We run and maintain high-bay pallet stores for other firms, and from next year I want us to build our own stacker cranes: 60 a year, one per aisle, each with its aisle's rails. The racks are two pallets deep on both sides. A loaded pallet weighs up to 1,000 kg, is 1,000 mm deep and 1,200 along the aisle, and stands up to 1,800 high. It sits on side ledges, with 300 mm free beneath and nothing between them. The two pallet rows are centred 1,600 and 2,750 mm from the middle of the aisle, which is 2,200 clear. Ledges run from 1.0 to 17.5 m up. You may fix things to the rack's cross ties, whose undersides are at 20.78 m. We have 50 m of floor and need to serve 37 m of it.

Travel has to be 160 m/min and lifting 40 m/min, with 30 pallets an hour even from the farthest place. Each aisle gets 380 V three-phase and no more than 47 kW of motors. The stores are dry. Crane and aisle steel together stay under 16 t, everything goes on a 13.6 m trailer, and it must pass EN 528. Our own fitters look after it, so they must get to the electrics and the top of the crane without a hired lift.

Aim for 120,000 euros a set, aisle steel included. We have welding bays, a paint line, machining centres, a portal mill, presses, saws, lathes swinging 500 mm and a laser for 4 m sheets. Within an hour's drive there are foundries, a forge, gear cutters, heat treaters, plastics moulders and electronics assemblers, and the usual drive and crane catalogues are open to us.

**Design reasoning**

## What the racks ask of the crane

The hard case is a 1,000 kg pallet in the second row at the top. At the full 2,850 mm stroke the payload gives 2,850 kg m. The extended slides add about 890 kg m, estimated from their sections. Together that is 3,740 × 9.81 = 36.7 kN m, trying to lean the crane sideways.

The second case is an end stop with the load on top. The third is 160 m/min in an aisle where the crane, 2,000 wide, has 100 mm free on each side.

## Where the weight goes

| Choice | Option | At the brief's limits | Verdict |
|---|---|---|---|
| Mast | One, load beside it | All 36.7 kN m on one mast, plus 28 kN hanging 1 m off its face | Leans twice as far |
| | Two, load between | 18.4 kN m each | Chosen |
| Reaching row two | Shuttle car | Needs a track between the ledges | The racks have none |
| | Forks, two moving slides | 1,375 per slide; the pallet's centre is 375 beyond the 2,000 mm member that carries it | Too little overlap |
| | Forks, three moving slides | 950 per slide; the centre stays 50 inside | Chosen |
| Hoist ropes | Straight to the carriage | 6,900 N m at the drums | Reducer twice as big |
| | 2:1 reeving | 3,450 N m | Chosen |

## Forks that leave the rear pallet alone

Two arms stand 760 apart. Their bases and lower two slides are 2,000 long, but the top slide is only 1,200. Centred under a front pallet it ends at 2,200, which is 50 short of the pallet behind. A 2,000 mm top slide would reach 350 under that pallet and lift it too. The slides are 221 deep, so 79 of the 300 mm below the pallet is left for approach and droop.

A rack under each lower slide is driven by three pinions. At full stroke its end is only 50 past the middle pinion, but an outer one still has 226. Leaf chains pull the upper slides, so the pallet moves three times as far as the rack. One gearmotor drives both arms through stiff couplings, which keeps them in step. The hardest-loaded base rollers carry about 10 kN each.

## Masts that go on a trailer

Each mast is a 400 × 450 box of 6 mm plate with an 8 mm back, in two sections of 9,900, bolted and dowelled. Sideways I is 2.66 × 10⁸ mm⁴. With both ends taken as pinned, the lean is ML/3EI = 18.4 × 10⁶ × 19,800 / (3 × 210,000 × 2.66 × 10⁸) = 2.2 mrad, or 6.2 mm at the pallet. Four polyurethane rollers hold a top rail bolted to the rack's ties. If one fails, steel horns catch the rail.

## What each axis needs and gets

| Axis | Needs | Gets |
|---|---|---|
| Travel | 11,900 kg × 0.5 m/s² = 6.0 kN, plus rolling | 144 N m × 14 × 0.95 / 0.245 m = 7.8 kN |
| Hoist | 2,870 kg × 9.81 = 28.2 kN; about 29.7 with sheave losses | 144 × 26.3 × 0.91 / 0.23 × 2 = 30 kN |
| Fork, at the pallet | 1,000 kg × 0.5 = 0.5 kN, plus rolling and slides | 20 × 15 × 0.95 / 0.05 / 3 = 1.9 kN |

The motors are 22, 22 and 3 kW, which uses up the 47 kW. Masses are estimates until the first crane is weighed.

**Hoist.** Two 12 mm ropes carry 7 kN per fall. The 17.25 m stroke winds 34.5 m of rope, or 24 turns on a 460 mm drum. With 2.5 dead turns that fits the 28 provided. An overspeed governor and two wedge safety gears hold the carriage if both ropes or the drive fail.

**Travel.** Only one of the two wheels is driven, which saves a second motor, reducer and inverter. With the load on top it needs a grip of about 0.16, so the rail must stay dry, as these stores are. The wheels are 490 across because our lathes swing 500. Spherical roller bearings (22222) carry about 29 kN each at rest.

**Stopping.** A 25 kJ buffer stops 11,900 kg from 2.05 m/s, not from 2.67. Floor vanes therefore start 8,050 before first contact. Over them the safety controller enforces the braking ramp to 30 m/min, which takes (2.67² − 0.5²) / (2 × 0.5) = 6.9 m, plus some 0.3 m while the controls react.

## Pieces and how they are made

At 60 a year, cut plate and stock sections need no tooling, and the cost aim favours them over castings or special profiles.

| Family | Material | Process | What it asks of the shape |
|---|---|---|---|
| Beam, wheel boxes, masts, top beam | Mainly S355 | Laser-cut, welded | Plates under 4 m; on beam and wheel boxes, joint faces and bearing seats machined after welding |
| Carriage | Mainly S355 tube and plate | Sawn, cut, welded | Flat pads under forks and rollers |
| Wheels, axles | 42CrMo4 | Turned, seats ground | Wheel shrunk on |
| Drums | S355 | Barrel turned and grooved, welded to discs and hub | Weldable hub |
| Sheaves | C45 | Turned | Bore to suit a sealed bearing |
| Fork track bars | 42CrMo4 | Milled, hardened | Straight grooves, flared ends |
| Gears, racks | 42CrMo4 | Hobbed or milled, hardened | One module, 4 |
| Decks, gauge frame, ladder | Mainly S235 | Sawn or cut, welded | Stock sections |
| Cabinet | Mainly DC01 | Laser-cut, bent | Square folds |
| Tread plate | Aluminium 5052 | Cut, bent | Folded edges for stiffness |

Gearmotors, bearings, track rollers, ropes, safety gears, buffers, sensors and switchgear are bought from catalogues. So is the 30 kg/m floor rail.

## Power and signals

A finger-safe conductor rail on the floor feeds a sprung collector, a padlockable isolator and then the cabinet. Motor cables lie in a tray beside the bottom beam. One travelling cable serves the carriage. Its energy chain is fixed at 11.7 m, about half way up, so it needs to cover only half the stroke each way. An optical link carries data along the aisle.

## Building and servicing it

1. Lay sole plates, rail, vanes and conductor rail.
2. Fit the wheel sets into their boxes from below, bolt the boxes to the beam and set it on the rail.
3. Stand the lower mast sections on shims that plumb them, lower the complete carriage between them, then add the upper sections.
4. Fit the top beam and top rail, then hoist, decks, cabinet and ladder. Reeve the ropes and test.

The cabinet stands on a deck at 750. Rungs lead through a hatch to a second deck at 3,190, and a caged ladder climbs from there to 20.0 m. One flight of 16.8 m is too long for a cage alone, so the ladder must have a guided fall arrester instead, with rests on the way.

The second deck's handrail ends at the usual 1,100; posts 30 shorter would miss it. The knee rail is centred at 560, which leaves 495 below the handrail. At 520 it would leave 535, over the usual 500. Toe boards 100 high stand below.

## Check against the brief

| Target | Verdict |
|---|---|
| 60 a year | No piece needs its own tooling; shop hours still to be checked |
| 1,000 kg | Drives sized for it; fork droop at full reach to be tested |
| Pallet 1,200 long, 1,800 high | Met: 1,330 between gauge posts, 2,050 under the frame |
| Rows at 1,600 and 2,750 | Met: 2,850 each way |
| 300 under the pallet | 221 used; the rest depends on droop, to be tested |
| 2,200 aisle | Met: 2,000 wide |
| Ledges 1.0 to 17.5 m | Met: forks cover 0.83 to 18.08 m |
| Ties at 20.78 m | Met: rail top at 20,777, with 3 mm of packing |
| 50 m of floor, 37 m served | Met: 48.4 m and 41.3 m |
| 160 and 40 m/min | 160 met: 1,460 / 14 × π × 0.49 = 160.5; 40 at full load hangs on the carriage's weight, still to be checked |
| 30 pallets an hour | About 80 s for the farthest place against 120, to be tested; moving a front pallet aside to reach the one behind comes on top and has still to be worked out |
| 380 V, 47 kW | Met: exactly 47 kW |
| Dry stores | Relied on for wheel grip |
| 16 t | Not shown yet: about 14.9 t as drawn, without the ladder, arresters, rests, platform and steps still to come; to be summed again with them, and any excess taken out of the plates |
| 13.6 m trailer | Met if the lengths of both ladders are welded together on site; the longest piece is then a 12 m rail. That everything fits in one load needs a loading plan |
| EN 528 | To be assessed and tested |
| Access without a hired lift | Partly missed: the cabinet is reached, but its deck is 750 up and must get steps at 250 and 500, the near mast head's ladder lacks its fall arrester and rests, the hoist motor has no platform, and the far mast head has no ladder or platform. The far mast must get a ladder with a fall arrester and rests too, set clear of the hoist and ropes behind that mast |
| 120,000 euros | Not costed, so parts and shop hours must be priced before release; one driven wheel, cut plate and catalogue parts serve it |

Weak spots, all of them still open:

- The hoist has only about 1% in hand at steady full load, and that on an estimated mass. It will do if the first carriage, once weighed, is no heavier than estimated; if it is, it must shed the difference.
- If a buffer ever works at its rated 83 kN with the load on top, a 6 mm back plate on the mast would reach roughly 185 MPa, close to its buckling stress of about 190. The back plates are therefore 8 mm, which adds some 250 kg and lifts the elastic buckling stress to about 190 × (8/6)² = 338 MPa. Allowing for yield at 355, that is worth 355 − 355² / (4 × 338) = 262 MPa. This needs proving before release.
- Neither mast head can be climbed safely yet. Still to be worked out are the fall arrester's rail and its fixing to rungs that must hold a fall, the places of the rests, and where the far ladder passes the hoist.
- The hoist motor behind the far mast has no platform of its own. With its output shaft 2,750 up, it must get a railed one. Its footing, the way up to it and its clearance from drums and ropes have still to be worked out.

The model that follows has no fall arresters, rests, far ladder, hoist platform or steps to the cabinet's deck yet. All of them hold up its release, and their weight still has to go into the travel, buffer and 16 t sums.

design.py (build123d, millimetres) builds the pieces and their assembly, and ends with product, the parts list, where each made piece names the folder of its shop programs. Part 1 of 6:

FILE: design.py
"""Twin-mast, double-deep pallet stacker crane for 1000 kg, on the rails of its aisle.

X lies across the aisle, Y along it, Z up; the origin is on the floor, midway between the masts.
What stands at both ends is sized for the far end (+Y) and turned half round for the near one.
"""
import math
from collections import defaultdict

from build123d import *


def row(first, pitch, count):
    return [first + pitch * k for k in range(count)]


def both(*sizes):
    return [side * size for size in sizes for side in (1, -1)]


def grid(us, vs):
    return [(u, v) for u in us for v in vs]


def circle_of(diameter, count):
    angles = [math.radians(360 * (k + 0.5) / count) for k in range(count)]
    return [(diameter / 2 * math.cos(a), diameter / 2 * math.sin(a)) for a in angles]


# ---------------------------------------------------------------- sizes
# Metric coarse threads: pitch and clearance hole
PITCH = {3: 0.5, 4: 0.7, 5: 0.8, 6: 1, 8: 1.25, 10: 1.5, 12: 1.75, 16: 2, 20: 2.5, 24: 3}
CLEAR = {3: 3.2, 4: 4.5, 5: 6, 6: 7, 8: 10, 10: 12, 12: 14, 16: 18, 20: 22, 24: 27}
HEXAGON = {8: (13, 5.3, 6.8), 10: (16, 6.4, 8.4), 12: (18, 7.5, 10.8), 16: (24, 10, 14.8), 20: (30, 12.5, 18), 24: (36, 15, 21.5)}  # across flats, head, nut
CAP_HEAD = {3: (5.5, 2.5), 5: (8.5, 4), 6: (10, 5), 8: (13, 6), 10: (16, 8)}  # head, key
CLINCH = {5: (6.4, 8.7, 2), 6: (8.7, 11, 4)}  # hole, body, height
LEAD_IN = 1
DOWEL, DOWEL_PRESS, DOWEL_SLIP, DOWEL_LENGTH = 16, 15.97, 16.03, 40

# Aisle: floor rail of 30 kg/m on sole plates
AISLE_START, AISLE_LENGTH, RAIL_LENGTH = -3400, 48000, 12000
SOLE_T, SOLE_W, SOLE_LENGTH, SOLE_PITCH = 12, 300, 3980, 4000
SOLE_OUTSET = 200  # the first and the last sole plate carry the end stops, and reach past the rail
RAIL_H, RAIL_HEAD, RAIL_HEAD_H, RAIL_FOOT, FISHING_SLOPE = 108, 60, 25, 108, 1 / 4
RAIL_TOP = SOLE_T + RAIL_H
CLIP_X, CLIP_YS, CLIP_H = 78, both(1000), 19
UPLIFT_CLIP_YS, UPLIFT_ANCHOR_YS = row(0, 100, 10), row(50, 100, 10)  # where the trailing claws stand while a buffer works
STOP_FACE, STOP_T, STOP_H, STOP_GAP, GUSSET_X, GUSSET_LENGTH = 170, 20, 395, 60, 70, 320
FLOOR_ANCHOR_X, STOP_ANCHOR_YS = 120, (-50, 40)  # from the back of the stop plate
STOP_BACK = SOLE_PITCH / 2 - SOLE_OUTSET - STOP_FACE + STOP_T  # from the middle of the last sole plate
VANE, VANE_X, VANE_LENGTH, VANES, VANE_FOOT_T, VANE_FOOT_YS = (60, 120, 3), -260, 4200, 2, 10, row(200, 1900, 3)
VANE_OVERRUN = 350  # past the first touch of a buffer; of the 8050 before it, braking from 160 to 30 m/min at 0.5 m/s2 takes 7150
FINAL_X, FINAL_LENGTH, FINAL_FOOT_YS, FINAL_LEAD = -380, 400, (60, 340), 30  # vanes of the final limit
FINAL_OVERRUN = FINAL_LENGTH - FINAL_LEAD
CONDUCTOR_X, CONDUCTOR_W, CONDUCTOR_LOW, CONDUCTOR_TOP, POLE_ZS, POLE_GROOVE = -670, 30, 50, 140, row(65, 20, 4), (15, 6)  # grooves open sideways, too narrow for a finger
TOP_RAIL, TOP_RAIL_T, TOP_RAIL_START, TOP_RAIL_LENGTH, TOP_RAILS = 100, 10, -2800, 5850, 8
TOP_RAIL_BOLTS = grid([60], row(585, 1170, 5))  # to the rack's cross ties
HEAD_STOP_W, HEAD_STOP_H, HEAD_STOP_T, HEAD_STOP_LENGTH = 120, 225, 15, 300

# Masts
MAST_W, MAST_D, MAST_T, MAST_FACE = 400, 450, 6, 1000
MAST_BACK = MAST_FACE + MAST_D
MAST_BACK_T = 8  # a back plate of 6 would come close to buckling while a buffer works
MAST_SIDE = MAST_W / 2 - MAST_T  # the side plates stand in by one thickness, for the fillet weld
MAST_PLATE, MAST_PLATES, DIAPHRAGM_T, DIAPHRAGMS = 3280, 3, 5, 9
FLANGE_T, FLANGE_RIM = 30, 80
FLANGE_X = MAST_W / 2 + FLANGE_RIM
SECTION = MAST_PLATE * MAST_PLATES + 2 * FLANGE_T
BOLT_PITCH, BOLT_EDGE = 80, 38
SIDE_BOLTS = grid(both(FLANGE_X - BOLT_EDGE), row(BOLT_PITCH / 2, BOLT_PITCH, 6))
MAST_BOLTS = SIDE_BOLTS + grid(both(*row(BOLT_PITCH / 2, BOLT_PITCH, 2)), [MAST_D + FLANGE_RIM - BOLT_EDGE])
MAST_DOWELS = grid(both(242), [495])
SHIM_W, SHIM_D, SHIM_T = 156, 100, 2  # slid in round two bolts each, and chosen 1 to 3 thick to plumb the mast
GUIDE_W, GUIDE_H = 30, 80  # guide rail of bright drawn flat, EN 10278 h11
GUIDE_NOSE = MAST_FACE - GUIDE_H

# Bottom beam
BEAM_W, BEAM_LOW, BEAM_TOP, BEAM_END = 400, 150, 410, 1625
BEAM_T, HEAVY_T, WEB_X = 12, 25, 190
WEB_LOW, WEB_TOP = BEAM_LOW + BEAM_T, BEAM_TOP - HEAVY_T
RIB_T, RIB_YS = 8, both(200, 600, 1000, 1400)
JOINT_Y, JOINT_W = BEAM_END + HEAVY_T, 540
JOINT_BOLTS, JOINT_DOWELS = grid(both(210), [180, 232, 320, 372, 445]), grid(both(228), [278])
JOINT_EAR_XS, JOINT_EAR_TOP = (240, 170), 480  # the top bolts sit in two ears; the mast's rear shims slide out between them
JOINT_STOCK, SEAT_STOCK = 5, 3  # joint faces and bearing seats are machined after welding, so that both wheels run true
ARM_Y, ARM_Z, ARM_W, ARM_END = -1200, 230, 160, -690
COLLECTOR_X = CONDUCTOR_X + 50
COLLECTOR_SCREWS = grid([COLLECTOR_X], both(55))
OPTIC_XS, OPTIC_SCREW = (-350, -440, -530), 60  # hoist laser, travel laser, data link
TRAY_X, TRAY_Z = 335, 200
LOW_LIMIT, FRAME_EARTH = (-150, 125), (-300, -55)  # on the top plate beside the motor bearer, on the collector arm
LOW_BUFFER_H, LOW_BUFFER_XS = 80, both(100)

# Wheel boxes and wheel sets
WHEEL_D = 490  # 500 less the turning stock, the lathe's swing being 500
WHEEL_Y, WHEEL_W, WHEEL_HUB, WHEEL_BORE = 2000, 110, 130, 130
WHEEL_HUB_D, WHEEL_RIM_D, WHEEL_WEB, WHEEL_FILLET = 200, 410, 50, 3
WHEEL_HOLES = circle_of(300, 4)
AXLE_Z = RAIL_TOP + WHEEL_D / 2
BOX_X, BOX_TOP, BOX_NOSE, BOX_FRONT_T, BOX_LID_T = 155, 659, 2310, 20, 15
BOX_BACK, BOX_FRONT = JOINT_Y + HEAVY_T, BOX_NOSE + BOX_FRONT_T
SEAT_D, COVER_D, HOUSING_FLANGE, HOUSING_DEPTH, COVER_T = 250, 325, 20, 70, 15
COVER_BOLTS, AXLE_SLOT = [(u, v) for u, v in circle_of(286, 8) if v > -SEAT_D / 2], 116  # the wheel set goes in from below
BEARING_BORE, BEARING_D, BEARING_W, BEARING_X, BEARING_FLOAT = 110, 200, 53, 110, 0.5  # spherical roller bearing 22222
INNER_SEAL, OUTER_SEAL = (120, 150, 12), (100, 130, 12)  # DIN 3760
AXLE_END, DRIVE_D, DRIVE_START, DRIVE_END, DRIVE_KEY = 165, 80, 205, 505, (22, 14, 140, 9)  # key DIN 6885: width, height, length, depth in the shaft
AXLE_SEATS = (BEARING_BORE + 0.04, INNER_SEAL[0], WHEEL_BORE + 0.1)  # ground: bearing, seal, wheel
DRIVE_X = (DRIVE_START + DRIVE_END) / 2
NIPPLE_AT = (0, 78)
TORQUE_AT, TORQUE_SLEEVE, TORQUE_LUG = (-265, 215), 60, 45
SHELF_Z, SHELF_L, SHELF_W = 125, 120, 260
CLAW_GAP, CLAW_BOLTS, CLAW_TOP, CLAW_GUSSET_X, CLAW_GUSSET_T = 1, grid((30, 100), [190]), 225, 112, 15
SWEEPER_T, SWEEPER_SCREWS = 10, grid(both(18), [140])
BUFFER_Z, BUFFER_LENGTH, BUFFER_STROKE, BUFFER_BOLTS = 300, 830, 300, grid(both(52), both(52))
ROLLER_D, ROLLER_W, ROLLER_STUD, ROLLER_THROW, ROLLER_PLAY = 72, 30, 24, 1.5, 0.1  # the play is set by turning the eccentric stud
ROLLER_HOLE = ROLLER_STUD + 0.02
STEER_ROLLERS = grid(both((RAIL_HEAD + ROLLER_D) / 2 + ROLLER_PLAY), [SHELF_L / 2])
TRAVEL_LOW = AISLE_START + STOP_FACE + BOX_FRONT + BUFFER_LENGTH
TRAVEL_HIGH = AISLE_START + AISLE_LENGTH - STOP_FACE - BOX_FRONT - BUFFER_LENGTH

# Top beam, from the mast heads up
MAST_FOOT = BEAM_TOP + SHIM_T
MAST_TOP = MAST_FOOT + 2 * SECTION
HEAD_END, HEAD_TOP, HEAD_T = 1640, 390, 10
TOP_ROLLER_D, TOP_ROLLER_W, TOP_ROLLER_NECK, TOP_ROLLER_Y, TOP_ROLLER_PLAY, TOP_RAIL_Z = 100, 50, 45, 1500, 0.5, 465
HORN_X, HORN_TOP = 20, 520  # steel horns catch the top rail if a roller fails
TOP_ROLLERS = grid(both((TOP_ROLLER_D + TOP_RAIL_T) / 2 + TOP_ROLLER_PLAY), [0])
PAD_D, PAD_H, HEAD_PAD_Z = 100, 40, 300  # polyurethane buffers
HEAD_SWAY = 250  # room for the masts to bend forward while a buffer works
HEAD_REACH = HEAD_END + BEAM_T + PAD_H + BUFFER_STROKE + HEAD_SWAY  # a head stop is met only if the crane tips
HEAD_BOX, HEAD_BOX_AT, HEAD_BOX_SCREWS = (160, 280, 120), (-160, 225), grid(both(25), both(152))
HEAD_GLANDS, HEAD_TERMINALS = grid([-50], row(-116, 22, 5)), (130, 240, 60)  # in the box's back, and inside it

# Ropes and sheaves, reeved 2:1
ROPE, ROPE_Y = 12, 820
SHEAVE_R, SHEAVE_D, SHEAVE_W, SHEAVE_BORE, GROOVE_R, GROOVE_ANGLE = 140, 310, 40, 80, 6.5, 45  # bore for bearing SL04 5010
PIN_D, PIN_HOLE, PIN_LENGTH, PIN_SLOT, SPACER = 50, 50.4, 125, 7, 20
SHEAVE_SEAT, PIN_SEAT = SHEAVE_BORE - 0.04, PIN_D - 0.02  # ground: tight on the outer ring, sliding in the inner
FORK_GAP = SHEAVE_W + 2 * SPACER  # between the two plates that carry a pin
KEEPER_T, KEEPER_SCREWS = 8, grid(both(30), [-42])
HEAD_SHEAVE_Z, CHEEK_SHEAVE_Z = 210, 1180
GUARD, GUARD_LENGTH, GUARD_GAP = (20, 50), 70, 3  # keeps a slack rope in its groove
CELL_D, CELL_H, SPRING_H, WASHER_T = 60, 25, 128, 3  # springs 141 free, 119 under full load: at 0.3 kN/mm they even out the two ropes
SOCKET_DROP, SOCKET_ROD, TAKE_UP = 235, 95, 60  # the upper nuts set each rope's length, by the take-up either way
SOCKET_TOP = CELL_H + SPRING_H + WASHER_T + 2 * HEXAGON[20][2] + TAKE_UP
HAND_HOLE, HAND_HOLE_Z = (180, 170, 30), 235
SWITCH_SCREWS, SENSOR_SCREWS, SENSOR_H, SENSOR_HEAD = grid([0], both(32)), grid(both(32), [0]), 92, 40
SOCKET_X = 30 - SHEAVE_R  # beside the other rope, which passes under the roof
SLACK_SWITCH, HIGH_LIMIT = (SHEAVE_R - 70, ROPE_Y), (0, -730)

# Hoist
DRUM_R, DRUM_D, DRUM_BORE, DRUM_LENGTH, DRUM_X = 230, 457, 420, 420, 260
DRUM_LEAD, DRUM_GROOVE_R, DRUM_TURNS, DEAD_TURNS = 13.5, 6.3, 28, 2.5  # groove of 0.525 rope diameters, DIN 15061
DRUM_FLANGE_D, DRUM_PLATE, DRUM_DISC_ZS = 540, 12, (80, 178)
HUB_D, HUB_LENGTH, HUB_Z, DRUM_SHAFT, DRUM_KEY = 160, 140, 60, 90, (25, 14, 125, 9)
DRUM_SHAFT_END = DRUM_X + HUB_Z + HUB_LENGTH - 2
ROPE_PORT, ROPE_CLAMP_H = 238, 24
ROPE_CLAMP_SCREWS = grid([ROPE_PORT], both(40))
HOIST_PAD_T, HOIST_FOOT, HOIST_FOOT_T, HOIST_Z, HOIST_BOLTS = 30, 310, 35, 2750, grid(both(205), [-235, 60, 355])
HOIST_Y = MAST_BACK + HOIST_PAD_T + HOIST_FOOT
REAR_SHEAVE_Y = HOIST_Y - DRUM_R - SHEAVE_R
HEAD_SHEAVES = {1: (REAR_SHEAVE_Y, ROPE_Y + SHEAVE_R), -1: (REAR_SHEAVE_Y, SHEAVE_R - ROPE_Y)}  # along each side of the top beam
HOIST_LOW, HOIST_HIGH = -50, 17200
HOIST_VANE, HOIST_VANE_Y, HOIST_VANE_LENGTH, HOIST_OVERRUN, VANE_SENSOR_Z, VANE_PAD_T = (100, 50, 3), -1060, 850, 80, 985, 20  # 770 before each buffer; slowing to 6 m/min takes 540
HOIST_VANE_ZS = (VANE_SENSOR_Z + HOIST_LOW - HOIST_OVERRUN, VANE_SENSOR_Z + HOIST_HIGH + HOIST_OVERRUN - HOIST_VANE_LENGTH)
GOVERNOR_X, GOVERNOR_Y, GOVERNOR_R, GOVERNOR_Z, RETURN_Z = -470, 1275, 125, 275, 320
GOVERNOR_BOLTS = grid(both(160), both(30))

# Carriage
SILL_X, SILL_TOP, SILL = 710, 540, (100, 200, 6)
CROSS = (120, 120, 8)
CHEEK_Y, CHEEK_BACK, CHEEK_X, CHEEK_TOP, CHEEK_T = 770, 1270, 420, 1970, 10
NOTCH_Y, NOTCH_TOP, CAP_GAP = 1100, 620, FLANGE_X + 25  # the governor lever swings in the notch
CROSS_Y, CROSS_TOP = CHEEK_Y - CROSS[0] / 2, SILL_TOP + CROSS[1]
WINDOW_X, WINDOW_LOW, WINDOW_TOP, BRIDGE_LOW = 200, 1300, 1860, 1020
BRACE, BRACE_X, BRACE_LEAN, BRACE_LENGTH = (60, 60, 4), 710, 35, 740
BAR_Y, BAR_H, BAR_ZS = GUIDE_NOSE - 6, 80, (590, 1910)  # roller bars
FLOOR_SETBACK, SNIPE, SPANNER_NOTCH = 10, 15, (240, 180, 25)  # the cheek's floor under the lower roller bar
FLANK_D, FLANK_W, FLANK_COLLAR, FLANK_PLAY, NOSE_PLAY = 100, 40, 5, 0.3, 1.5  # at full reach a flank roller presses on its rail with 14 kN, or 530 MPa
FLANK_ROLLERS = grid(both((GUIDE_W + FLANK_D) / 2 + FLANK_PLAY), [0])
NOSE_ROLLER_Y, LUG_ZS = GUIDE_NOSE - ROLLER_D / 2 - NOSE_PLAY, (BAR_ZS[0] + BAR_H, BAR_ZS[1] - BAR_H)
CATCH_Y, CATCH_Z, CATCH_DEPTH, CATCH_BACK, CATCH_ARM, CATCH_BOLTS = 900, 900, 70, 14, 120, grid(both(65), both(45))  # safety gear
CATCH_LIFT, LIFTER_W, LIFTER_H, LIFTER_BACK, LIFTER_GUIDE = 30, 64, 30, 5, 110  # the wedges grip after 21 of the lift
LIFTER_Z, CATCH_SWITCH = CATCH_Z - CATCH_LIFT / 2, (-105, 46)
TRIP_X, TRIP_Z, TRIP_D, TRIP_LEVER, TRIP_T, TRIP_Y, TRIP_ENDS, TRIP_PIN = -315, 495, 30, 75, 15, 945, (-955, 1145), 6  # trip shaft and links
PIVOT, PIVOT_LENGTH, PIVOT_SHIM, ROD_END = 10, 16, 1.8, (28, 10.5, 14)  # rod end ISO 12240-4 K: head, its width, width of the ball
LINK_X, HITCH_REACH, HITCH_END = TRIP_X - TRIP_LEVER, 14, 50
HITCH_Y = GOVERNOR_Y - GOVERNOR_R - HITCH_REACH
LEVER_YS = [*both(TRIP_Y - TRIP_T / 2), HITCH_Y - TRIP_T / 2]
LINK_LENGTH, LINK_LEAN = math.hypot(LINK_X + CATCH_ARM, LIFTER_Z - TRIP_Z), math.degrees(math.atan2(LINK_X + CATCH_ARM, LIFTER_Z - TRIP_Z))
LIFTED = Vector(TRIP_X + CATCH_ARM, LIFTER_Z + CATCH_LIFT - TRIP_Z)  # from the shaft to the pin of a raised lifter, with X reversed
TRIP_SWING = math.degrees(math.atan2(LIFTED.Y, LIFTED.X) - math.acos((LIFTED.length ** 2 + TRIP_LEVER ** 2 - LINK_LENGTH ** 2) / (2 * TRIP_LEVER * LIFTED.length)))
FORK_PAD_T, BEARER_W, BEARER_T = 20, 200, 20
TREAD_T, TREAD_R, TREAD_W, TREAD_H, TREAD_X, TREAD_EDGE, TREAD_SCREWS = 6, 10, 400, 280, 670, 740, grid(both(SILL_X), both(150))
TREAD_SECTION = [(-TREAD_EDGE, 0), (-TREAD_X, 0), (-TREAD_X, TREAD_H), (TREAD_X, TREAD_H), (TREAD_X, 0), (TREAD_EDGE, 0)]
TREAD_LIP, TREAD_LIP_LENGTH = 50, 1300  # both long edges are folded down, to bear a fitter
HIGH_STOP_X, HIGH_STOP_Y, HIGH_STOP_T, HIGH_STOP_ROOT = 360, 1150, 15, MAST_SIDE + STOP_T
HIGH_STOP_Z = CHEEK_TOP + CHEEK_T + HOIST_HIGH + PAD_H
JUNCTION_X, JUNCTION, JUNCTION_WALL = -380, (220, 160, 90), 4
JUNCTION_SCREWS, LID_SCREWS = grid(both(122), both(66)), grid(both(102), both(72))
GLAND_Z, SENSOR_GLAND_XS, HUB_GLAND_X, MOTOR_GLAND_Y, TERMINAL_XS = 50, both(25), 73, 20, (58, 88)
BOARD, BOARD_Z, BOARD_SCREWS, PLUG_Y, PLUG_H, TRUNK_X = (100, 70, 1.6), 14, grid(both(45), both(30)), 27, 11, -42
IO_HUB, IO_HUB_AT, IO_HUB_SCREWS = (60, 200, 35), (-320, 890), grid([0], both(112))  # on the near cheek, like the next two
LOAD_SENSOR_AT, CHEEK_STATION_AT = (-250, 935), (-240, 1130)
RACK_SENSOR_H, PALLET_LENS, PALLET_SENSOR_D = 230, 75, 30  # on the tread plate's legs, looking into the rack

# Gauge frame
GAUGE, GAUGE_X, GAUGE_Y, GAUGE_TOP, TAB_T, TAB_XS = (40, 40, 3), 980, 685, 2970, 8, both(220)
GAUGE_BAR_ZS = (CROSS_TOP + TAB_T + GAUGE[1] / 2, CHEEK_TOP + CHEEK_T + TAB_T + GAUGE[1] / 2, GAUGE_TOP - GAUGE[1] / 2)
LOW_TAB_Y, HIGH_TAB_Y = 735, 810
CABLE_ARM_END, CABLE_ARM_HOLE = -1095, -1050

# Telescopic forks. Heights are from the carrying face, widths from the middle of an arm.
FORK_TOP, FORK_Y, FORK_LENGTH, STAGE = 880, 380, 2000, 950
TOP_LENGTH, TOP_W, TOP_T, TOP_BAR = 1200, 180, 10, (20, 60)  # under a pallet in the first depth, the top slide ends short of the one behind
TRACK_T, TRACK_W, TRACK_DEPTH, TRACK_FLARE, TRACK_FILLET, SLIDE_WEB_T = 30, 40.3, 18.5, (20, 2), 0.5, 20
MIDDLE_V, MIDDLE_Z, MIDDLE_H = 38, -73, 120
LOWER_V, LOWER_Z, LOWER_H = 70, -151, 140
TOP_ROLLER_Z, LOWER_ROLLER_Z, BASE_ROLLER_Z = -43, -103, -191
FORK_ROLLER, FORK_ROLLER_XS = (40, 20, 18), row(-940, 470, 5)
TOP_ROLLER_XS, TOP_SCREW_XS, TOP_ANCHOR_X = row(-540, 270, 5), both(135, 405, 580), 550
BASE_V, BASE_T, BASE_TOP, BASE_LOW, BASE_FLOOR_T = 102, 20, -166, -310, 10
BASE_BOLTS, BASE_RIB_XS, BASE_RIB_H = grid(both(SILL_X), both(150)), both(470, 760), 80
SLIDE_SCREW_XS, RACK_SCREW_XS, HOLDING_HOLE = both(125, 375, 625, 850), both(150, 450, 750), 6
TOP_SCREWS, TRACK_SCREW_HOLE, COUNTERBORE = grid(TOP_SCREW_XS, both((TOP_W - TOP_BAR[0]) / 2)), 9, (14, 9)
MODULE, PINION_TEETH, IDLER_TEETH, GEAR_W, BACKLASH, PRESSURE_ANGLE, ROOT_FILLET = 4, 25, 19, 30, 0.2, 20, 0.28
RACK_H, RACK_GAPS = 40, 159
RACK_BACK = LOWER_Z - SLIDE_WEB_T / 2
GEAR_Z = RACK_BACK - RACK_H + MODULE - MODULE * PINION_TEETH / 2
GEAR_PITCH = MODULE * (PINION_TEETH + IDLER_TEETH) / 2
GEAR_XS = both(GEAR_PITCH, 2 * GEAR_PITCH)
GEAR_PIN, GEAR_PIN_HOLE, GEAR_BUSH, GEAR_PLAY = 20, 20.03, 26, 0.5
PIN_COVER_X, PIN_COVER_T, PIN_COVER_SCREWS = 1.5 * GEAR_PITCH, 5, grid(both(14), [0])
SHAFT_D, SHAFT_SEAT, SHAFT_PRESS, SHAFT_ENDS, PINION_KEY, COUPLING_KEY, COUPLING_KEY_V = 30, 35, 0.04, (-223, 195), (10, 8, 25, 5), (8, 7, 40, 4), -200
UNIT_BOLTS, UNIT_FLANGE, UNIT_COLLAR, UNIT_SET_Z = grid(both(41.5), both(41.5)), 14, 44, 36  # four-bolt bearing unit, size 206
COUPLING_Y, COUPLING_LENGTH, COUPLING_HUB, COUPLING_SET_Z, SET_SCREW = 105, 100, 60, 12, 6
FORK_FOOT, FORK_FOOT_T, FORK_MOTOR_BOLTS, CLUTCH_LENGTH = 100, 12, grid(both(80), [-70, 100]), 70
ENCODER_D, ENCODER_HUB, ENCODER_ZS, ENCODER_SET_Z, TETHER_AT = 90, (45, 76), (58, 90), 51, (78, -35)  # from the outer face of the near base
PULLEY_X, PULLEY_R, PULLEY_TREAD, PULLEY_PIN, PULLEY_HOLE, PULLEY_PIN_LENGTH, PULLEY_SLOT = 940, 28, 48, 12, 11.97, 70, (80, 20)  # tread: five chain pitches, ISO 4347
LOWER_CHAIN_V, UPPER_CHAIN_V, CHAIN, ANCHOR_X, ANCHOR_W, ANCHOR_T, ANCHOR_EYE = 26, 9, 7.7, 900, 32, 15, 40
CHAIN_BOLT = (-40, 40, 65)  # from the middle of an anchor: both ends of the thread, and the chain's pin
POST_EYE, FORK_STOP_V, TOP_STOP_V, STOP_XS = LOWER_Z - PULLEY_R - BASE_LOW, 52, 27, both(STAGE + ANCHOR_W)
CENTRE_SWITCH = (200, -116)  # on the inner base side; it reads a screw head on the top slide
BEARER_TOP = FORK_TOP + GEAR_Z - FORK_FOOT
PHOTOCELL_ZS, PHOTOCELL_PAD_T, PHOTOCELL_SCREWS = (FORK_TOP + 130, 1900, 2880), 10, grid(both(24), [0])  # beams at the pallet's deck, half way up the load and over it

# Decks, side frames and railing, about the middle of the decks
DECK_Y, DECK_W, DECK_L, DECK_T, LOW_DECK, HIGH_DECK = -2030, 1000, 980, 6, 750, 3190
JOIST, POST, HANDRAIL, RUNG = (40, 60, 4), (40, 40, 3), (30, 30, 2), (25, 3)
POST_X, POST_YS, SIDE_RUNG_ZS = 480, (-470, -100, 470), row(1030, 280, 8)
STRIP_W, STRIP_T, STRIP_SCREW_YS = 50, 12, both(160, 420)
POST_LENGTH = HIGH_DECK - DECK_T - JOIST[1] - LOW_DECK - 2 * STRIP_T
PANEL_T, PANEL_H, PANEL_GAP = 1.5, 770, 6  # the panels come off to change the cabinet's filter mats
PANEL_ZS, PANEL_FIXINGS = row(0, PANEL_H, 3), (100, PANEL_H - 100)
RAILING_H, KNEE_H, KNEE, TOE_H, RAILING_YS, RAILING_XS = 1058, 560, (30, 6), 100, (-470, 0, 470), both(160)
REAR_RAIL = 235  # from each side toward the mast
HATCH_XS, HATCH_YS, HATCH_T, HATCH_LAP = (-438, 270), (-435, 65), 5, 10  # the way up from the side rungs
BARREL_D, BARREL_LENGTH, BARREL_PIN, BARREL_LIFT, BARREL_RING, BARREL_YS = 16, 80, 9, 29, 1.5, (-345, -25)
BARREL_X = HATCH_XS[1] + HATCH_LAP + math.sqrt(HATCH_T * (BARREL_D - HATCH_T))
HATCH_TIP = Vector(BARREL_X - HATCH_XS[0] + HATCH_LAP, BARREL_D / 2 - HATCH_T)
HATCH_SWING = 90 + math.degrees(math.asin((POST_X - HANDRAIL[0] / 2 - BARREL_X) / HATCH_TIP.length) + math.atan2(HATCH_TIP.Y, HATCH_TIP.X))  # past upright, against a railing post
DECK_BEARER, DECK_BEARER_XS = (30, 70), both(100)
DECK_BOLTS = grid(DECK_BEARER_XS, [50, 280])
TIE_T, TIE_SCREWS, TIE_CLEAT = 8, grid(both(100), [420]), (150, 100)

# Cabinet: y from the face of its door, z from the lower deck
CABINET_Y, CABINET_W, CABINET_D, CABINET_H, PLINTH = -2070, 800, 500, 1900, 100
SHEET_T, BEND_R, DOOR_D, DOOR_GAP, RETURN_W, FLOOR_T, ROOF_T = 2, 2.5, 30, 2, 30, 6, 3
CABINET, CABINET_X, SHELL_Y, HINGE_Y = Pos(0, CABINET_Y, LOW_DECK), CABINET_W / 2, DOOR_D + DOOR_GAP, DOOR_D + DOOR_GAP / 2
DOOR_SECTION = [(-CABINET_X, DOOR_D), (-CABINET_X, 0), (CABINET_X, 0), (CABINET_X, DOOR_D)]
SHELL_SECTION = [(CABINET_X - RETURN_W, SHELL_Y), (CABINET_X, SHELL_Y), (CABINET_X, CABINET_D), (-CABINET_X, CABINET_D), (-CABINET_X, SHELL_Y), (RETURN_W - CABINET_X, SHELL_Y)]
LOCK_DEPTH = SHELL_Y + SHEET_T
CABINET_BOLTS = grid(DECK_BEARER_XS, [45, 420])
ENTRY_AT, ENTRY_COLUMNS, ENTRY_RANKS, ENTRY_SCREWS = grid(both(310), [200]), (-25, 25), row(80, -40, 5), grid(both(40), both(120))
MOUNT_Y, MOUNT_T, MOUNT_W, MOUNT_ZS, MOUNT_SCREWS = 475, 3, 700, (200, 1850), grid(both(325), [230, 1020, 1820])
BOSS_H, DOOR_EARTH, SHELL_EARTH, LUG = CABINET_D - SHEET_T - MOUNT_Y - MOUNT_T, (330, 700), (400, 150), (36, 9, 2.5)  # lug: length, barrel, palm
HINGE_ZS, HINGE_SCREWS, HINGE_RISE, DOOR_SWING = (350, 1000, 1650), grid(both(17), both(18)), 7, 85
DOOR_PADS, LOCK_SPINDLE, LOCK_SQUARE = grid([RETURN_W / 2 + 3 - CABINET_X], [500, 1400]), 12, 8
VENT_Y, FAN_Z, OUTLET_Z = 220, 500, 1690
PANEL_AT, PANEL_CUT, PANEL_SCREWS = (0, 1500), (170, 180), grid(both(98), both(100))
STOP_AT, RESET_AT, KEY_AT, LOCK_AT, CONTROL_HOLE = (175, 1425), (130, 1390), (0, 1680), (-335, 950), 22.3  # IEC 60947-5-1 holes
RESISTOR, RESISTOR_FEET, RESISTOR_AT, RESISTOR_SCREWS, TOWER_AT = (540, 400, 330), 40, (-30, 290), grid(both(285), both(130)), (340, 80)
# Switchgear on the mounting plate: width, height, depth, and the middle of each
SWITCHGEAR = {
    "Inverter 22 kW": ((200, 470, 240), [(-200, 1190), (20, 1190)]),
    "Inverter 3 kW": ((100, 290, 200), [(220, 1100)]),
    "Controller": ((260, 120, 130), [(-150, 1660)]),
    "Safety relay": ((45, 120, 115), [(60, 1660)]),
    "Safety controller": ((90, 120, 115), [(295, 1660)]),
    "Circuit protector": ((45, 120, 115), [(120, 1660)]),
    "Power supply": ((85, 120, 125), [(200, 1660)]),
    "Main breaker": ((105, 160, 100), [(-250, 560)]),
    "Drive breaker": ((55, 140, 150), [(-200, 830), (20, 830)]),
    "Branch breaker": ((45, 100, 100), [(220, 830), (130, 830), (-290, 830)]),
    "Line contactor": ((75, 130, 140), [(-110, 560), (0, 560)]),
    "Brake contactor": ((45, 80, 90), [(130, 560), (190, 560), (250, 560)]),
    "Terminal row": ((400, 60, 55), [(0, 340)]),
}
SWITCHGEAR_EAR, EAR_T = 12, 4

# Isolator and stop stations on the sides of the masts
ISOLATOR, ISOLATOR_AT, ISOLATOR_SCREWS, MAST_PAD_T = (145, 250, 120), (-1360, 1300), grid(both(50), both(137)), 10
STATION, STATION_SCREWS, STATION_Y, STATION_ZS = (68, 68, 53), grid([0], both(44)), 1360, {"far": 1400, "near": 4400}

# Ladder, cage and cable trough on the near mast
LADDER_Y, LADDER_LOW, LADDER_LENGTH, LADDER_LENGTHS, LADDER_X, RUNG_PITCH = -1695, 3200, 5600, 3, 190, 280
STILE, BRACKET, LADDER_BOLT_ZS = (8, 50), (12, 50), (280, 2800, 5320)
HOOP, HOOP_R, HOOP_CORNER, HOOP_STRAIGHT, HOOP_ZS = (8, 40), 350, 30, 310, row(5200, 1400, 11)
STRAP, STRAP_LENGTH, STRAP_BACK = (4, 25), 2800, 250
TROUGH_X, TROUGH_W, TROUGH_D, TROUGH_LENGTH, TROUGH_LOW, TROUGHS = 535, 150, 80, 1500, 2700, 6
TROUGH_ZS, TROUGH_TOP = row(TROUGH_LOW, TROUGH_LENGTH, TROUGHS), TROUGH_LOW + TROUGHS * TROUGH_LENGTH
TROUGH_SCREW_XS, TROUGH_SCREW_END, TROUGH_BRACKET_START = both(35), 12, 60
TROUGH_SCREWS, TRAY_YS = grid(TROUGH_SCREW_XS, [TROUGH_SCREW_END, TROUGH_LENGTH - TROUGH_SCREW_END]), row(-TROUGH_LENGTH, TROUGH_LENGTH, 3)
TROUGH_SECTION = [(-TROUGH_W / 2, TROUGH_D), (-TROUGH_W / 2, 0), (TROUGH_W / 2, 0), (TROUGH_W / 2, TROUGH_D)]
LADDER_ZS = row(LADDER_LOW, LADDER_LENGTH, LADDER_LENGTHS)
LADDER_BRACKET_ZS = [z + up for z, up in grid(LADDER_ZS, LADDER_BOLT_ZS)]

# Cable ways
SUPPLY_CABLE, MOTOR_CABLE, TRAVELLING_CABLE, SIGNAL_CABLE, DATA_CABLE, SENSOR_CABLE, EARTH_WIRE, GOVERNOR_ROPE, CABLE_BEND = 25, 22, 15, 8, 6, 5, 8, 8, 3.3
ENTRY_CABLES = {1: [SIGNAL_CABLE, MOTOR_CABLE, SIGNAL_CABLE, SIGNAL_CABLE, DATA_CABLE, TRAVELLING_CABLE, MOTOR_CABLE, SIGNAL_CABLE, SIGNAL_CABLE],
                -1: [EARTH_WIRE, *4 * [DATA_CABLE], SUPPLY_CABLE, *4 * [DATA_CABLE]]}
SADDLE_R, SADDLE_Z, SADDLE_SOCKET, CABLE_RISE = 50, 130, (25, 65), 26
TROUGH_CABLE_Y, CHAIN_X = CABLE_RISE - MAST_BACK, TROUGH_X + SADDLE_R
ENERGY_CHAIN, CHAIN_END, CHAIN_END_SCREWS = 35, 40, grid([0], both(30))  # the chain carries the travelling cable, and the trough guides it
LOOP_Y, LOOP, LOOP_T, LOOP_ZS = 1390, (6, 38, 60), 8, {"far": row(1000, 900, 4), "near": [1100, 1900, *row(12400, 1200, 7)]}


# ---------------------------------------------------------------- sketches and features
def polygon(*corners):
    with BuildSketch(mode=Mode.PRIVATE) as sketch:
        Polygon(*corners, align=None)
    return sketch.sketch


def symmetric(*right_half):
    return polygon(*right_half, *[(-u, v) for u, v in reversed(right_half)])


def rectangle(u0, u1, v0, v1, radius=0):
    with BuildSketch(mode=Mode.PRIVATE) as sketch:
        with Locations(((u0 + u1) / 2, (v0 + v1) / 2)):
            Rectangle(abs(u1 - u0), abs(v1 - v0))
        if radius:
            fillet(sketch.vertices(), radius)
    return sketch.sketch


def centred(width, height, radius=0, at=(0, 0)):
    return rectangle(at[0] - width / 2, at[0] + width / 2, at[1] - height / 2, at[1] + height / 2, radius)


def hollow_section(width, height, wall):
    """Cold-formed hollow section, EN 10219."""
    with BuildSketch(mode=Mode.PRIVATE) as sketch:
        RectangleRounded(width, height, 2 * wall)
        RectangleRounded(width - 2 * wall, height - 2 * wall, wall, mode=Mode.SUBTRACT)
    return sketch.sketch


def folded(outside, thickness, radius):
    """The section of a sheet with square folds; its outer corners run anticlockwise, or clockwise at a counter-fold."""
    points = [Vector(*p) for p in outside]
    ways = [(b - a).normalized() for a, b in zip(points, points[1:])]
    lefts = [Vector(-way.Y, way.X) * thickness for way in ways]
    inside = [p + a + b for p, a, b in zip(points, [Vector(), *lefts], [*lefts, Vector()])]
    with BuildSketch(mode=Mode.PRIVATE) as sketch:
        Polygon(*points, *reversed(inside), align=None)
        for k in range(1, len(points) - 1):
            wide, tight = (points[k], inside[k]) if ways[k - 1].cross(ways[k]).Z > 0 else (inside[k], points[k])
            fillet(sketch.vertices().sort_by_distance(wide)[0], radius + thickness)
            fillet(sketch.vertices().sort_by_distance(tight)[0], radius)
    return sketch.sketch


def slab(sketch, thickness, z=0, mode=Mode.ADD):
    extrude(Pos(0, 0, z) * sketch, thickness, dir=(0, 0, 1), mode=mode)


def window(sketch, thickness, z=0):
    slab(sketch, thickness, z, Mode.SUBTRACT)


def block(x0, x1, y0, y1, z0, z1, radius=0, mode=Mode.ADD):
    slab(rectangle(x0, x1, y0, y1, radius), z1 - z0, z0, mode)


def boss(diameter, start, end, spots=((0, 0),), plane=Plane.XY, mode=Mode.ADD):
    with Locations(*[plane.location * Pos(u, v, (start + end) / 2) for u, v in spots]):
        Cylinder(diameter / 2, abs(end - start), mode=mode)


def bore(diameter, start, end, spots=((0, 0),), plane=Plane.XY):
    boss(diameter, start, end, spots, plane, Mode.SUBTRACT)


def holes(diameter, spots=((0, 0),), plane=Plane.XY):
    """Through holes; one at a thread's major diameter is tapped."""
    with Locations(*[plane.location * Pos(u, v) for u, v in spots]):
        Hole(diameter / 2)


def blind_holes(diameter, depth, spots, plane, core=None):
    """Holes under a face, tapped or reamed to depth, with the core drill's run-out and point below."""
    core, deep = (core, depth + 0.5) if core else (round(diameter - PITCH[diameter], 1), depth + diameter / 2)
    point = 0.3 * core
    bore(diameter, 0, -depth, spots, plane)
    bore(core, 0, -deep, spots, plane)
    with Locations(*[plane.location * Pos(u, v, -deep - point / 2) for u, v in spots]):
        Cone(0, core / 2, point, mode=Mode.SUBTRACT)


def turned(*corners, lead_in=LEAD_IN):
    """Revolves the section through these (diameter, z) corners, given anticlockwise; outer corners get a lead-in."""
    points, section = [Vector(d / 2, z) for d, z in corners], []
    for before, here, after in zip(points[-1:] + points, points, points[1:] + points[:1]):
        come, go = (here - before).normalized(), (after - here).normalized()
        sharp = lead_in and here.X > 0 and come.cross(go).Z > 0.99
        section += [here - come * lead_in, here + go * lead_in] if sharp else [here]
    revolve(Plane.XZ * polygon(*section), Axis.Z)


def ring(inner, outer, start, end, lead_in=0):
    turned((inner, start), (outer, start), (outer, end), (inner, end), lead_in=lead_in)


def hexagon(across_flats, start, end, mode=Mode.ADD):
    with BuildSketch(mode=Mode.PRIVATE) as sketch:
        RegularPolygon(across_flats / 2, 6, major_radius=False)
    slab(sketch.sketch, end - start, start, mode)


def key_shape(key, shaft, z, mode=Mode.ADD):
    """A round-ended key, or its seat, on the +X side of a shaft along Z."""
    width, height, length, depth = key
    with BuildSketch(Plane.YZ.offset(shaft / 2 - depth), mode=Mode.PRIVATE) as sketch:
        with Locations((0, z)):
            SlotOverall(length, width, rotation=90)
    extrude(sketch.sketch, height, mode=mode)


def keyway_top(key, shaft):
    return shaft / 2 + key[1] - key[3] + 0.3


def hub_keyway(key, shaft, start, end):
    block(0, keyway_top(key, shaft), -key[0] / 2, key[0] / 2, start, end, mode=Mode.SUBTRACT)


def gear_outline(teeth):
    """Involute spur gear with a tooth on +X."""
    angle, pitch_r = math.radians(PRESSURE_ANGLE), MODULE * teeth / 2
    base_r, root_r, tip_r = pitch_r * math.cos(angle), pitch_r - 1.25 * MODULE, pitch_r + MODULE

    def flank(radius, tooth, side, swell=0):
        roll = math.acos(min(base_r / radius, 1))
        half = (math.pi * MODULE / 2 - BACKLASH) / (2 * pitch_r) + math.tan(angle) - angle - math.tan(roll) + roll
        turn = 2 * math.pi * tooth / teeth + side * (half + swell * MODULE / radius)
        return radius * math.cos(turn), radius * math.sin(turn)

    radii = [base_r + (tip_r - base_r) * (k / 5) ** 1.5 for k in range(6)]
    with BuildSketch(mode=Mode.PRIVATE) as sketch:
        with BuildLine():
            for k in range(teeth):
                for side in (-1, 1):
                    ThreePointArc(flank(root_r, k, side, ROOT_FILLET), flank(root_r + 0.2 * MODULE, k, side, 0.1), flank(base_r, k, side))
                    Spline(*[flank(r, k, side) for r in radii])
                RadiusArc(flank(tip_r, k, -1), flank(tip_r, k, 1), -tip_r)
                RadiusArc(flank(root_r, k, 1, ROOT_FILLET), flank(root_r, k + 1, -1, ROOT_FILLET), -root_r)
        make_face()
    return sketch.sketch


# Faces that holes are sunk from: (y, z) on the first pair, (x, z) on the second; the last of each is seen from behind
def right_face(x):
    return Plane.YZ.offset(x)


def left_face(x):
    return Plane((x, 0, 0), x_dir=(0, -1, 0), z_dir=(-1, 0, 0))


def near_face(y):
    return Plane.XZ.offset(-y)


def far_face(y):
    return Plane((0, y, 0), x_dir=(-1, 0, 0), z_dir=(0, 1, 0))


# ---------------------------------------------------------------- features that several pieces share
def axle_seats():
    """From the closed end: bearing seat, seal land, shrink seat, collar, seal land, bearing seat."""
    hub, (journal, land, seat) = WHEEL_HUB / 2, AXLE_SEATS
    return [(0, -AXLE_END), (journal, -AXLE_END), (journal, -BEARING_X), (land, -BEARING_X), (land, -hub), (seat, -hub), (seat, hub),
            (138, hub), (138, hub + 10), (land, hub + 10), (land, BEARING_X), (journal, BEARING_X), (journal, AXLE_END)]


def bearing_cover(opening):
    spigot, reach = BEARING_D - 0.1, BEARING_X + BEARING_W + BEARING_FLOAT - BOX_X - HOUSING_FLANGE
    turned((opening, 0), (BEARING_D - 16, 0), (BEARING_D - 16, reach), (spigot, reach), (spigot, 0), (COVER_D, 0), (COVER_D, COVER_T), (opening, COVER_T))
    holes(CLEAR[16], COVER_BOLTS)
    holes(10, [NIPPLE_AT])  # M10 x 1


def mast_flange(bolt_hole, dowel_hole):
    # No mill takes a whole section: the splice flanges are welded on bolted together, and the mast is plumbed on its foot shims
    slab(rectangle(-FLANGE_X, FLANGE_X, 0, MAST_D + FLANGE_RIM, 10), FLANGE_T)
    window(centred(MAST_W - 70, MAST_D - 70, 40, (0, MAST_D / 2)), FLANGE_T)
    holes(bolt_hole, MAST_BOLTS)
    holes(dowel_hole, MAST_DOWELS)


def pin_seats(spots):
    holes(PIN_HOLE, spots)
    holes(8, [(u + du, v + dv) for u, v in spots for du, dv in KEEPER_SCREWS])


def drum_barrel(left_hand):
    """A pipe with one helical rope groove from end to end."""
    ring(DRUM_BORE, DRUM_D, 0, DRUM_LENGTH)
    centre = DRUM_R - ROPE / 2 + DRUM_GROOVE_R
    with BuildSketch(Plane.XZ, mode=Mode.PRIVATE) as section:
        with Locations((centre, 0)):
            Circle(DRUM_GROOVE_R)
    path = Edge.make_helix(DRUM_LEAD, DRUM_LEAD, centre, lefthand=left_hand)
    turn = sweep(section.sketch, path, is_frenet=True, mode=Mode.PRIVATE)
    for z in row(-DRUM_LEAD, DRUM_LEAD, math.ceil(DRUM_LENGTH / DRUM_LEAD) + 1):
        add(Pos(0, 0, z) * turn, clean=False, mode=Mode.SUBTRACT)


def gauge_tab(screw_y):
    slab(rectangle(-25, 25, GAUGE_Y - GAUGE[0] / 2, screw_y + 18, 5), TAB_T)
    holes(CLEAR[8], [(0, screw_y)])


def chain_eye(height):
    slab(rectangle(-ANCHOR_W / 2, ANCHOR_W / 2, 0, height + 10), ANCHOR_T)
    holes(8.5, [(height, ANCHOR_T / 2)], Plane.YZ)


def trip_lever(reach, thread):
    slab(rectangle(-reach - 20, 26, -26, 26, 16), TRIP_T)
    holes(TRIP_D + 0.3)
    holes(TRIP_PIN, [(0, TRIP_T / 2)], Plane.XZ)
    holes(thread, [(-reach, 0)])


def track_bar(piece, height, track_ys):
    """A flat bar with roller tracks, flared where the rollers run in."""
    slab(centred(FORK_LENGTH, height), TRACK_T)
    end, half, floor, (run, flare) = FORK_LENGTH / 2, TRACK_W / 2, TRACK_T - TRACK_DEPTH, TRACK_FLARE
    for y in track_ys:
        window(symmetric((end - run, y - half), (end, y - half - flare), (end, y + half + flare), (end - run, y + half)), TRACK_DEPTH, floor)
    fillet(piece.edges().filter_by_position(Axis.Z, floor - 0.1, floor + 0.1).filter_by(Axis.Y, reverse=True), TRACK_FILLET)
    with Locations(*[(x, 0, TRACK_T) for x in SLIDE_SCREW_XS]):
        CounterBoreHole(TRACK_SCREW_HOLE / 2, COUNTERBORE[0] / 2, COUNTERBORE[1])


def slide_web(half_width, chain_v):
    slab(centred(FORK_LENGTH, 2 * half_width), SLIDE_WEB_T)
    for end in (1, -1):
        window(centred(*PULLEY_SLOT, 3, (end * PULLEY_X, end * chain_v)), SLIDE_WEB_T)
    for face in (far_face(half_width), near_face(-half_width)):
        blind_holes(8, 18, grid(SLIDE_SCREW_XS, [SLIDE_WEB_T / 2]), face)


def spur_gear(teeth, hole):
    ring(hole, MODULE * (teeth + 4), -GEAR_W / 2, GEAR_W / 2, 0.5)
    slab(gear_outline(teeth), GEAR_W, -GEAR_W / 2, Mode.INTERSECT)


def hinge_screws(leaf):
    return [(HINGE_Y + y, level + z) for level in HINGE_ZS for y, z in HINGE_SCREWS if y * leaf > 0]


def panel_cutout(face, at):
    extrude(face * centred(*PANEL_CUT, 3, at), -SHEET_T, mode=Mode.SUBTRACT)
    bore(CLEAR[5], 0, -SHEET_T, [(at[0] + u, at[1] + v) for u, v in PANEL_SCREWS], face)


def around(spot, pattern):
    return [(spot[0] + u, spot[1] + v) for u, v in pattern]


def ear_holes(width, height):
    return grid(both(width / 2 - 20) if width >= 200 else [0], both(height / 2 + SWITCHGEAR_EAR))


def switchgear_screws():
    return [(x + u, z + v) for size, spots in SWITCHGEAR.values() for x, z in spots for u, v in ear_holes(*size[:2])]


# ---------------------------------------------------------------- aisle
def make_sole_plate():
    with BuildPart() as piece:
        slab(centred(SOLE_W, SOLE_LENGTH), SOLE_T)
        holes(12, grid(both(CLIP_X), CLIP_YS + UPLIFT_CLIP_YS))
        holes(CLEAR[16], grid(both(FLOOR_ANCHOR_X), UPLIFT_ANCHOR_YS + both(*[STOP_BACK + y for y in STOP_ANCHOR_YS])))  # floor anchors
    return piece.part


def make_end_stop_foot():
    with BuildPart() as piece:
        slab(rectangle(STOP_GAP, SOLE_W / 2 - 5, -90, GUSSET_LENGTH + 10), HEAVY_T)
        holes(CLEAR[16], grid([FLOOR_ANCHOR_X], STOP_ANCHOR_YS))
    return piece.part


def make_end_stop_plate():
    with BuildPart() as piece:
        slab(symmetric((STOP_GAP, RAIL_H - HEAVY_T + 10), (STOP_GAP, 0), (135, 0), (110, STOP_H)), STOP_T)
    return piece.part


def make_end_stop_gusset():
    with BuildPart() as piece:
        slab(polygon((0, 0), (GUSSET_LENGTH, 0), (GUSSET_LENGTH, 40), (50, STOP_H - 20), (0, STOP_H - 20)), STOP_T)
    return piece.part


def make_limit_vane():
    with BuildPart() as piece:
        slab(hollow_section(*VANE), VANE_LENGTH)
    return piece.part


def make_final_vane():
    with BuildPart() as piece:
        slab(hollow_section(*VANE), FINAL_LENGTH)
    return piece.part


def make_vane_foot():
    with BuildPart() as piece:
        slab(centred(160, 60, 5), VANE_FOOT_T)
        holes(CLEAR[10], grid(both(58), [0]))  # floor anchors
    return piece.part


def make_top_rail():
    with BuildPart() as piece:
        slab(polygon((0, 0), (TOP_RAIL, 0), (TOP_RAIL, TOP_RAIL_T), (TOP_RAIL_T, TOP_RAIL_T), (TOP_RAIL_T, TOP_RAIL), (0, TOP_RAIL)), TOP_RAIL_LENGTH)
        holes(CLEAR[12], TOP_RAIL_BOLTS, Plane.XZ)
    return piece.part


def make_head_stop_web():
    with BuildPart() as piece:
        slab(polygon((0, 0), (0, -HEAD_STOP_H), (40, -HEAD_STOP_H), (HEAD_STOP_LENGTH, -20), (HEAD_STOP_LENGTH, 0)), TOP_RAIL_T)
    return piece.part


def make_head_stop_plate():
    with BuildPart() as piece:
        slab(rectangle(-HEAD_STOP_W / 2, HEAD_STOP_W / 2, -HEAD_STOP_H, 0, 8), HEAD_STOP_T)
    return piece.part


# ---------------------------------------------------------------- bottom beam
def make_beam_bottom_plate():
    with BuildPart() as piece:
        slab(centred(BEAM_W, 2 * BEAM_END), BEAM_T)
        holes(30)  # vent
    return piece.part


def make_beam_web():
    with BuildPart() as piece:
        slab(rectangle(-BEAM_END, BEAM_END, WEB_LOW, WEB_TOP), BEAM_T)
        holes(10, around((GOVERNOR_Y, GOVERNOR_Z), GOVERNOR_BOLTS))
    return piece.part


def make_beam_rib():
    with BuildPart() as piece:
        slab(rectangle(BEAM_T - WEB_X, WEB_X - BEAM_T, WEB_LOW, WEB_TOP), RIB_T)
        chamfer(piece.edges().filter_by(Axis.Z), 20)
        holes(120, [(0, (WEB_LOW + WEB_TOP) / 2)])
    return piece.part


def make_beam_top_plate():
    with BuildPart() as piece:
        seat, waist = MAST_FACE - 10, MAST_FACE - 20
        slab(symmetric((FLANGE_X, -BEAM_END), (FLANGE_X, -seat), (BEAM_W / 2, -waist), (BEAM_W / 2, waist), (FLANGE_X, seat), (FLANGE_X, BEAM_END)), HEAVY_T)
        for end in (1, -1):
            holes(24, [(x, end * (MAST_FACE + y)) for x, y in MAST_BOLTS])
            holes(DOWEL_PRESS, [(x, end * (MAST_FACE + y)) for x, y in MAST_DOWELS])
        holes(12, grid(LOW_BUFFER_XS, both(CROSS_Y)))
        holes(5, around(LOW_LIMIT, SENSOR_SCREWS))
    return piece.part

def make_beam_end_plate():
    with BuildPart() as piece:
        outer, inner = JOINT_EAR_XS
        slab(symmetric((JOINT_W / 2, BEAM_LOW), (JOINT_W / 2, BEAM_TOP), (outer, JOINT_EAR_TOP), (inner, JOINT_EAR_TOP), (inner, BEAM_TOP)), HEAVY_T)
        holes(20, JOINT_BOLTS)
        holes(DOWEL_PRESS, JOINT_DOWELS)
    return piece.part


def make_collector_arm():
    with BuildPart() as piece:
        slab(rectangle(ARM_END, -WEB_X, -ARM_W / 2, ARM_W / 2), BEAM_T)
        holes(CLEAR[8], COLLECTOR_SCREWS)
        holes(5, grid(OPTIC_XS, both(OPTIC_SCREW)) + around((VANE_X, 0), SENSOR_SCREWS) + around((FINAL_X, 0), SENSOR_SCREWS))
        holes(8, [FRAME_EARTH])
    return piece.part


def make_tray_arm():
    with BuildPart() as piece:
        slab(rectangle(WEB_X, TRAY_X + TROUGH_W / 2, -BRACKET[1] / 2, BRACKET[1] / 2), BRACKET[0])
        holes(6, grid([TRAY_X + x for x in TROUGH_SCREW_XS], both(TROUGH_SCREW_END)))
    return piece.part


# ---------------------------------------------------------------- wheel boxes and wheel sets
def make_wheel_box_back():
    with BuildPart() as piece:
        slab(symmetric((JOINT_W / 2, BEAM_LOW), (JOINT_W / 2, BEAM_TOP), (BOX_X + 15, BOX_TOP)), HEAVY_T)
        holes(CLEAR[20], JOINT_BOLTS)
        holes(DOWEL_SLIP, JOINT_DOWELS)
    return piece.part


def make_wheel_box_side():
    with BuildPart() as piece:
        slab(rectangle(BOX_BACK - WHEEL_Y, BOX_NOSE - WHEEL_Y, BEAM_LOW - AXLE_Z, BOX_TOP - AXLE_Z), HEAVY_T)
        holes(SEAT_D)
        window(rectangle(-AXLE_SLOT / 2, AXLE_SLOT / 2, BEAM_LOW - AXLE_Z, 0), HEAVY_T)
        holes(16, COVER_BOLTS)
        holes(24, [TORQUE_AT])
    return piece.part


def make_wheel_box_front():
    with BuildPart() as piece:
        slab(rectangle(-BOX_X - 15, BOX_X + 15, SHELF_Z, BOX_TOP), BOX_FRONT_T)
        holes(12, [(x, BUFFER_Z + z) for x, z in BUFFER_BOLTS])
        window(centred(180, 160, 30, (0, 520)), BOX_FRONT_T)  # to inspect the tread
    return piece.part


def make_wheel_box_lid():
    with BuildPart() as piece:
        slab(rectangle(10 - BOX_X, BOX_X - 10, BOX_BACK, BOX_NOSE), BOX_LID_T)
        holes(12, [(x, -DECK_Y - y) for x, y in DECK_BOLTS])
    return piece.part


def make_roller_shelf():
    with BuildPart() as piece:
        slab(rectangle(-SHELF_W / 2, SHELF_W / 2, 0, SHELF_L), HEAVY_T)
        holes(ROLLER_HOLE, STEER_ROLLERS)
    return piece.part


def make_claw_plate():
    with BuildPart() as piece:
        slab(rectangle(-SHELF_W / 2 - 5, SHELF_W / 2 + 5, SHELF_Z, CLAW_TOP, 4), HEAVY_T)
        holes(20, [(side * x, z) for side in (1, -1) for x, z in CLAW_BOLTS])
        holes(8, SWEEPER_SCREWS)
    return piece.part


def make_claw_gusset():
    with BuildPart() as piece:
        slab(polygon((0, SHELF_Z + HEAVY_T), (SHELF_L, SHELF_Z + HEAVY_T), (SHELF_L, CLAW_TOP), (0, CLAW_TOP + SHELF_L)), CLAW_GUSSET_T)
    return piece.part


def make_rail_claw():
    with BuildPart() as piece:
        # With the load on top, the buffer's rated 83 kN pulls on each trailing claw with 66 kN
        hook = [(x, RAIL_TOP - RAIL_HEAD_H - CLAW_GAP + FISHING_SLOPE * (x - RAIL_HEAD / 2)) for x in (42, 14)]
        slab(polygon((14, 55), (90, 55), (135, SHELF_Z - 10), (135, CLAW_TOP), (2, CLAW_TOP), (2, SHELF_Z + 35), (42, SHELF_Z + 35), *hook), HEAVY_T)
        fillet(piece.edges().filter_by(Axis.Z), 5)
        holes(CLEAR[20], CLAW_BOLTS)
    return piece.part


def make_rail_sweeper():
    with BuildPart() as piece:
        slab(rectangle(-38, 38, RAIL_TOP + 1, SHELF_Z + 32, 2), SWEEPER_T)
        holes(CLEAR[8], SWEEPER_SCREWS)
    return piece.part


def make_wheel():
    with BuildPart() as piece:
        hub, rim, web = WHEEL_HUB / 2, WHEEL_W / 2, WHEEL_WEB / 2
        nose = WHEEL_HUB_D - 4 * (hub - rim)
        turned((WHEEL_BORE, -hub), (nose, -hub), (WHEEL_HUB_D, -rim), (WHEEL_D, -rim), (WHEEL_D, rim), (WHEEL_HUB_D, rim), (nose, hub), (WHEEL_BORE, hub))
        with BuildSketch(Plane.XY.offset(web), Plane.XY.offset(-rim)):
            Circle(WHEEL_RIM_D / 2)
            Circle(WHEEL_HUB_D / 2 + 5, mode=Mode.SUBTRACT)
        extrude(amount=rim - web, mode=Mode.SUBTRACT)
        fillet(piece.edges().filter_by(GeomType.CIRCLE).filter_by_position(Axis.Z, -web - 1, web + 1), WHEEL_FILLET)
        holes(25, WHEEL_HOLES)  # for the lifting shackle
    return piece.part


def make_idler_axle():
    with BuildPart() as piece:
        turned(*axle_seats(), (0, AXLE_END))
    return piece.part


def make_drive_axle():
    with BuildPart() as piece:
        end = DRIVE_END - 30
        turned(*axle_seats(), (OUTER_SEAL[0], AXLE_END), (OUTER_SEAL[0], DRIVE_START), (DRIVE_D - 0.03, DRIVE_START), (DRIVE_D - 0.03, end), (0, end))
        key_shape(DRIVE_KEY, DRIVE_D, DRIVE_X, Mode.SUBTRACT)
        blind_holes(20, 42, [(0, 0)], Plane.XY.offset(end))
    return piece.part


def make_bearing_housing():
    with BuildPart() as piece:
        shoulder, seat, race = BEARING_X - BOX_X - BEARING_FLOAT, SEAT_D - 0.1, BEARING_D + 0.02  # the outer ring floats between shoulder and cover
        turned((INNER_SEAL[1], -HOUSING_DEPTH), (seat, -HOUSING_DEPTH), (seat, 0), (COVER_D, 0), (COVER_D, HOUSING_FLANGE), (race, HOUSING_FLANGE),
               (race, shoulder), (BEARING_D - 16, shoulder), (BEARING_D - 16, shoulder - 6), (INNER_SEAL[1], shoulder - 6))
        holes(CLEAR[16], COVER_BOLTS)
    return piece.part


def make_closed_bearing_cover():
    with BuildPart() as piece:
        bearing_cover(0)
    return piece.part


def make_open_bearing_cover():
    with BuildPart() as piece:
        bearing_cover(OUTER_SEAL[1])
    return piece.part


def make_torque_sleeve():
    with BuildPart() as piece:
        ring(25, 48, 0, TORQUE_SLEEVE, LEAD_IN)
    return piece.part


def make_end_washer():
    with BuildPart() as piece:
        boss(120, 0, BEAM_T)
        holes(CLEAR[20])
    return piece.part


# ---------------------------------------------------------------- masts
def make_mast_face_plate():
    with BuildPart() as piece:
        slab(rectangle(-MAST_W / 2, MAST_W / 2, 0, MAST_PLATE), MAST_T)
    return piece.part


def make_mast_back_plate():
    with BuildPart() as piece:
        slab(rectangle(-MAST_W / 2, MAST_W / 2, 0, MAST_PLATE), MAST_BACK_T)
    return piece.part


def make_mast_side_plate():
    with BuildPart() as piece:
        slab(rectangle(MAST_T, MAST_D - MAST_BACK_T, 0, MAST_PLATE), MAST_T)
    return piece.part
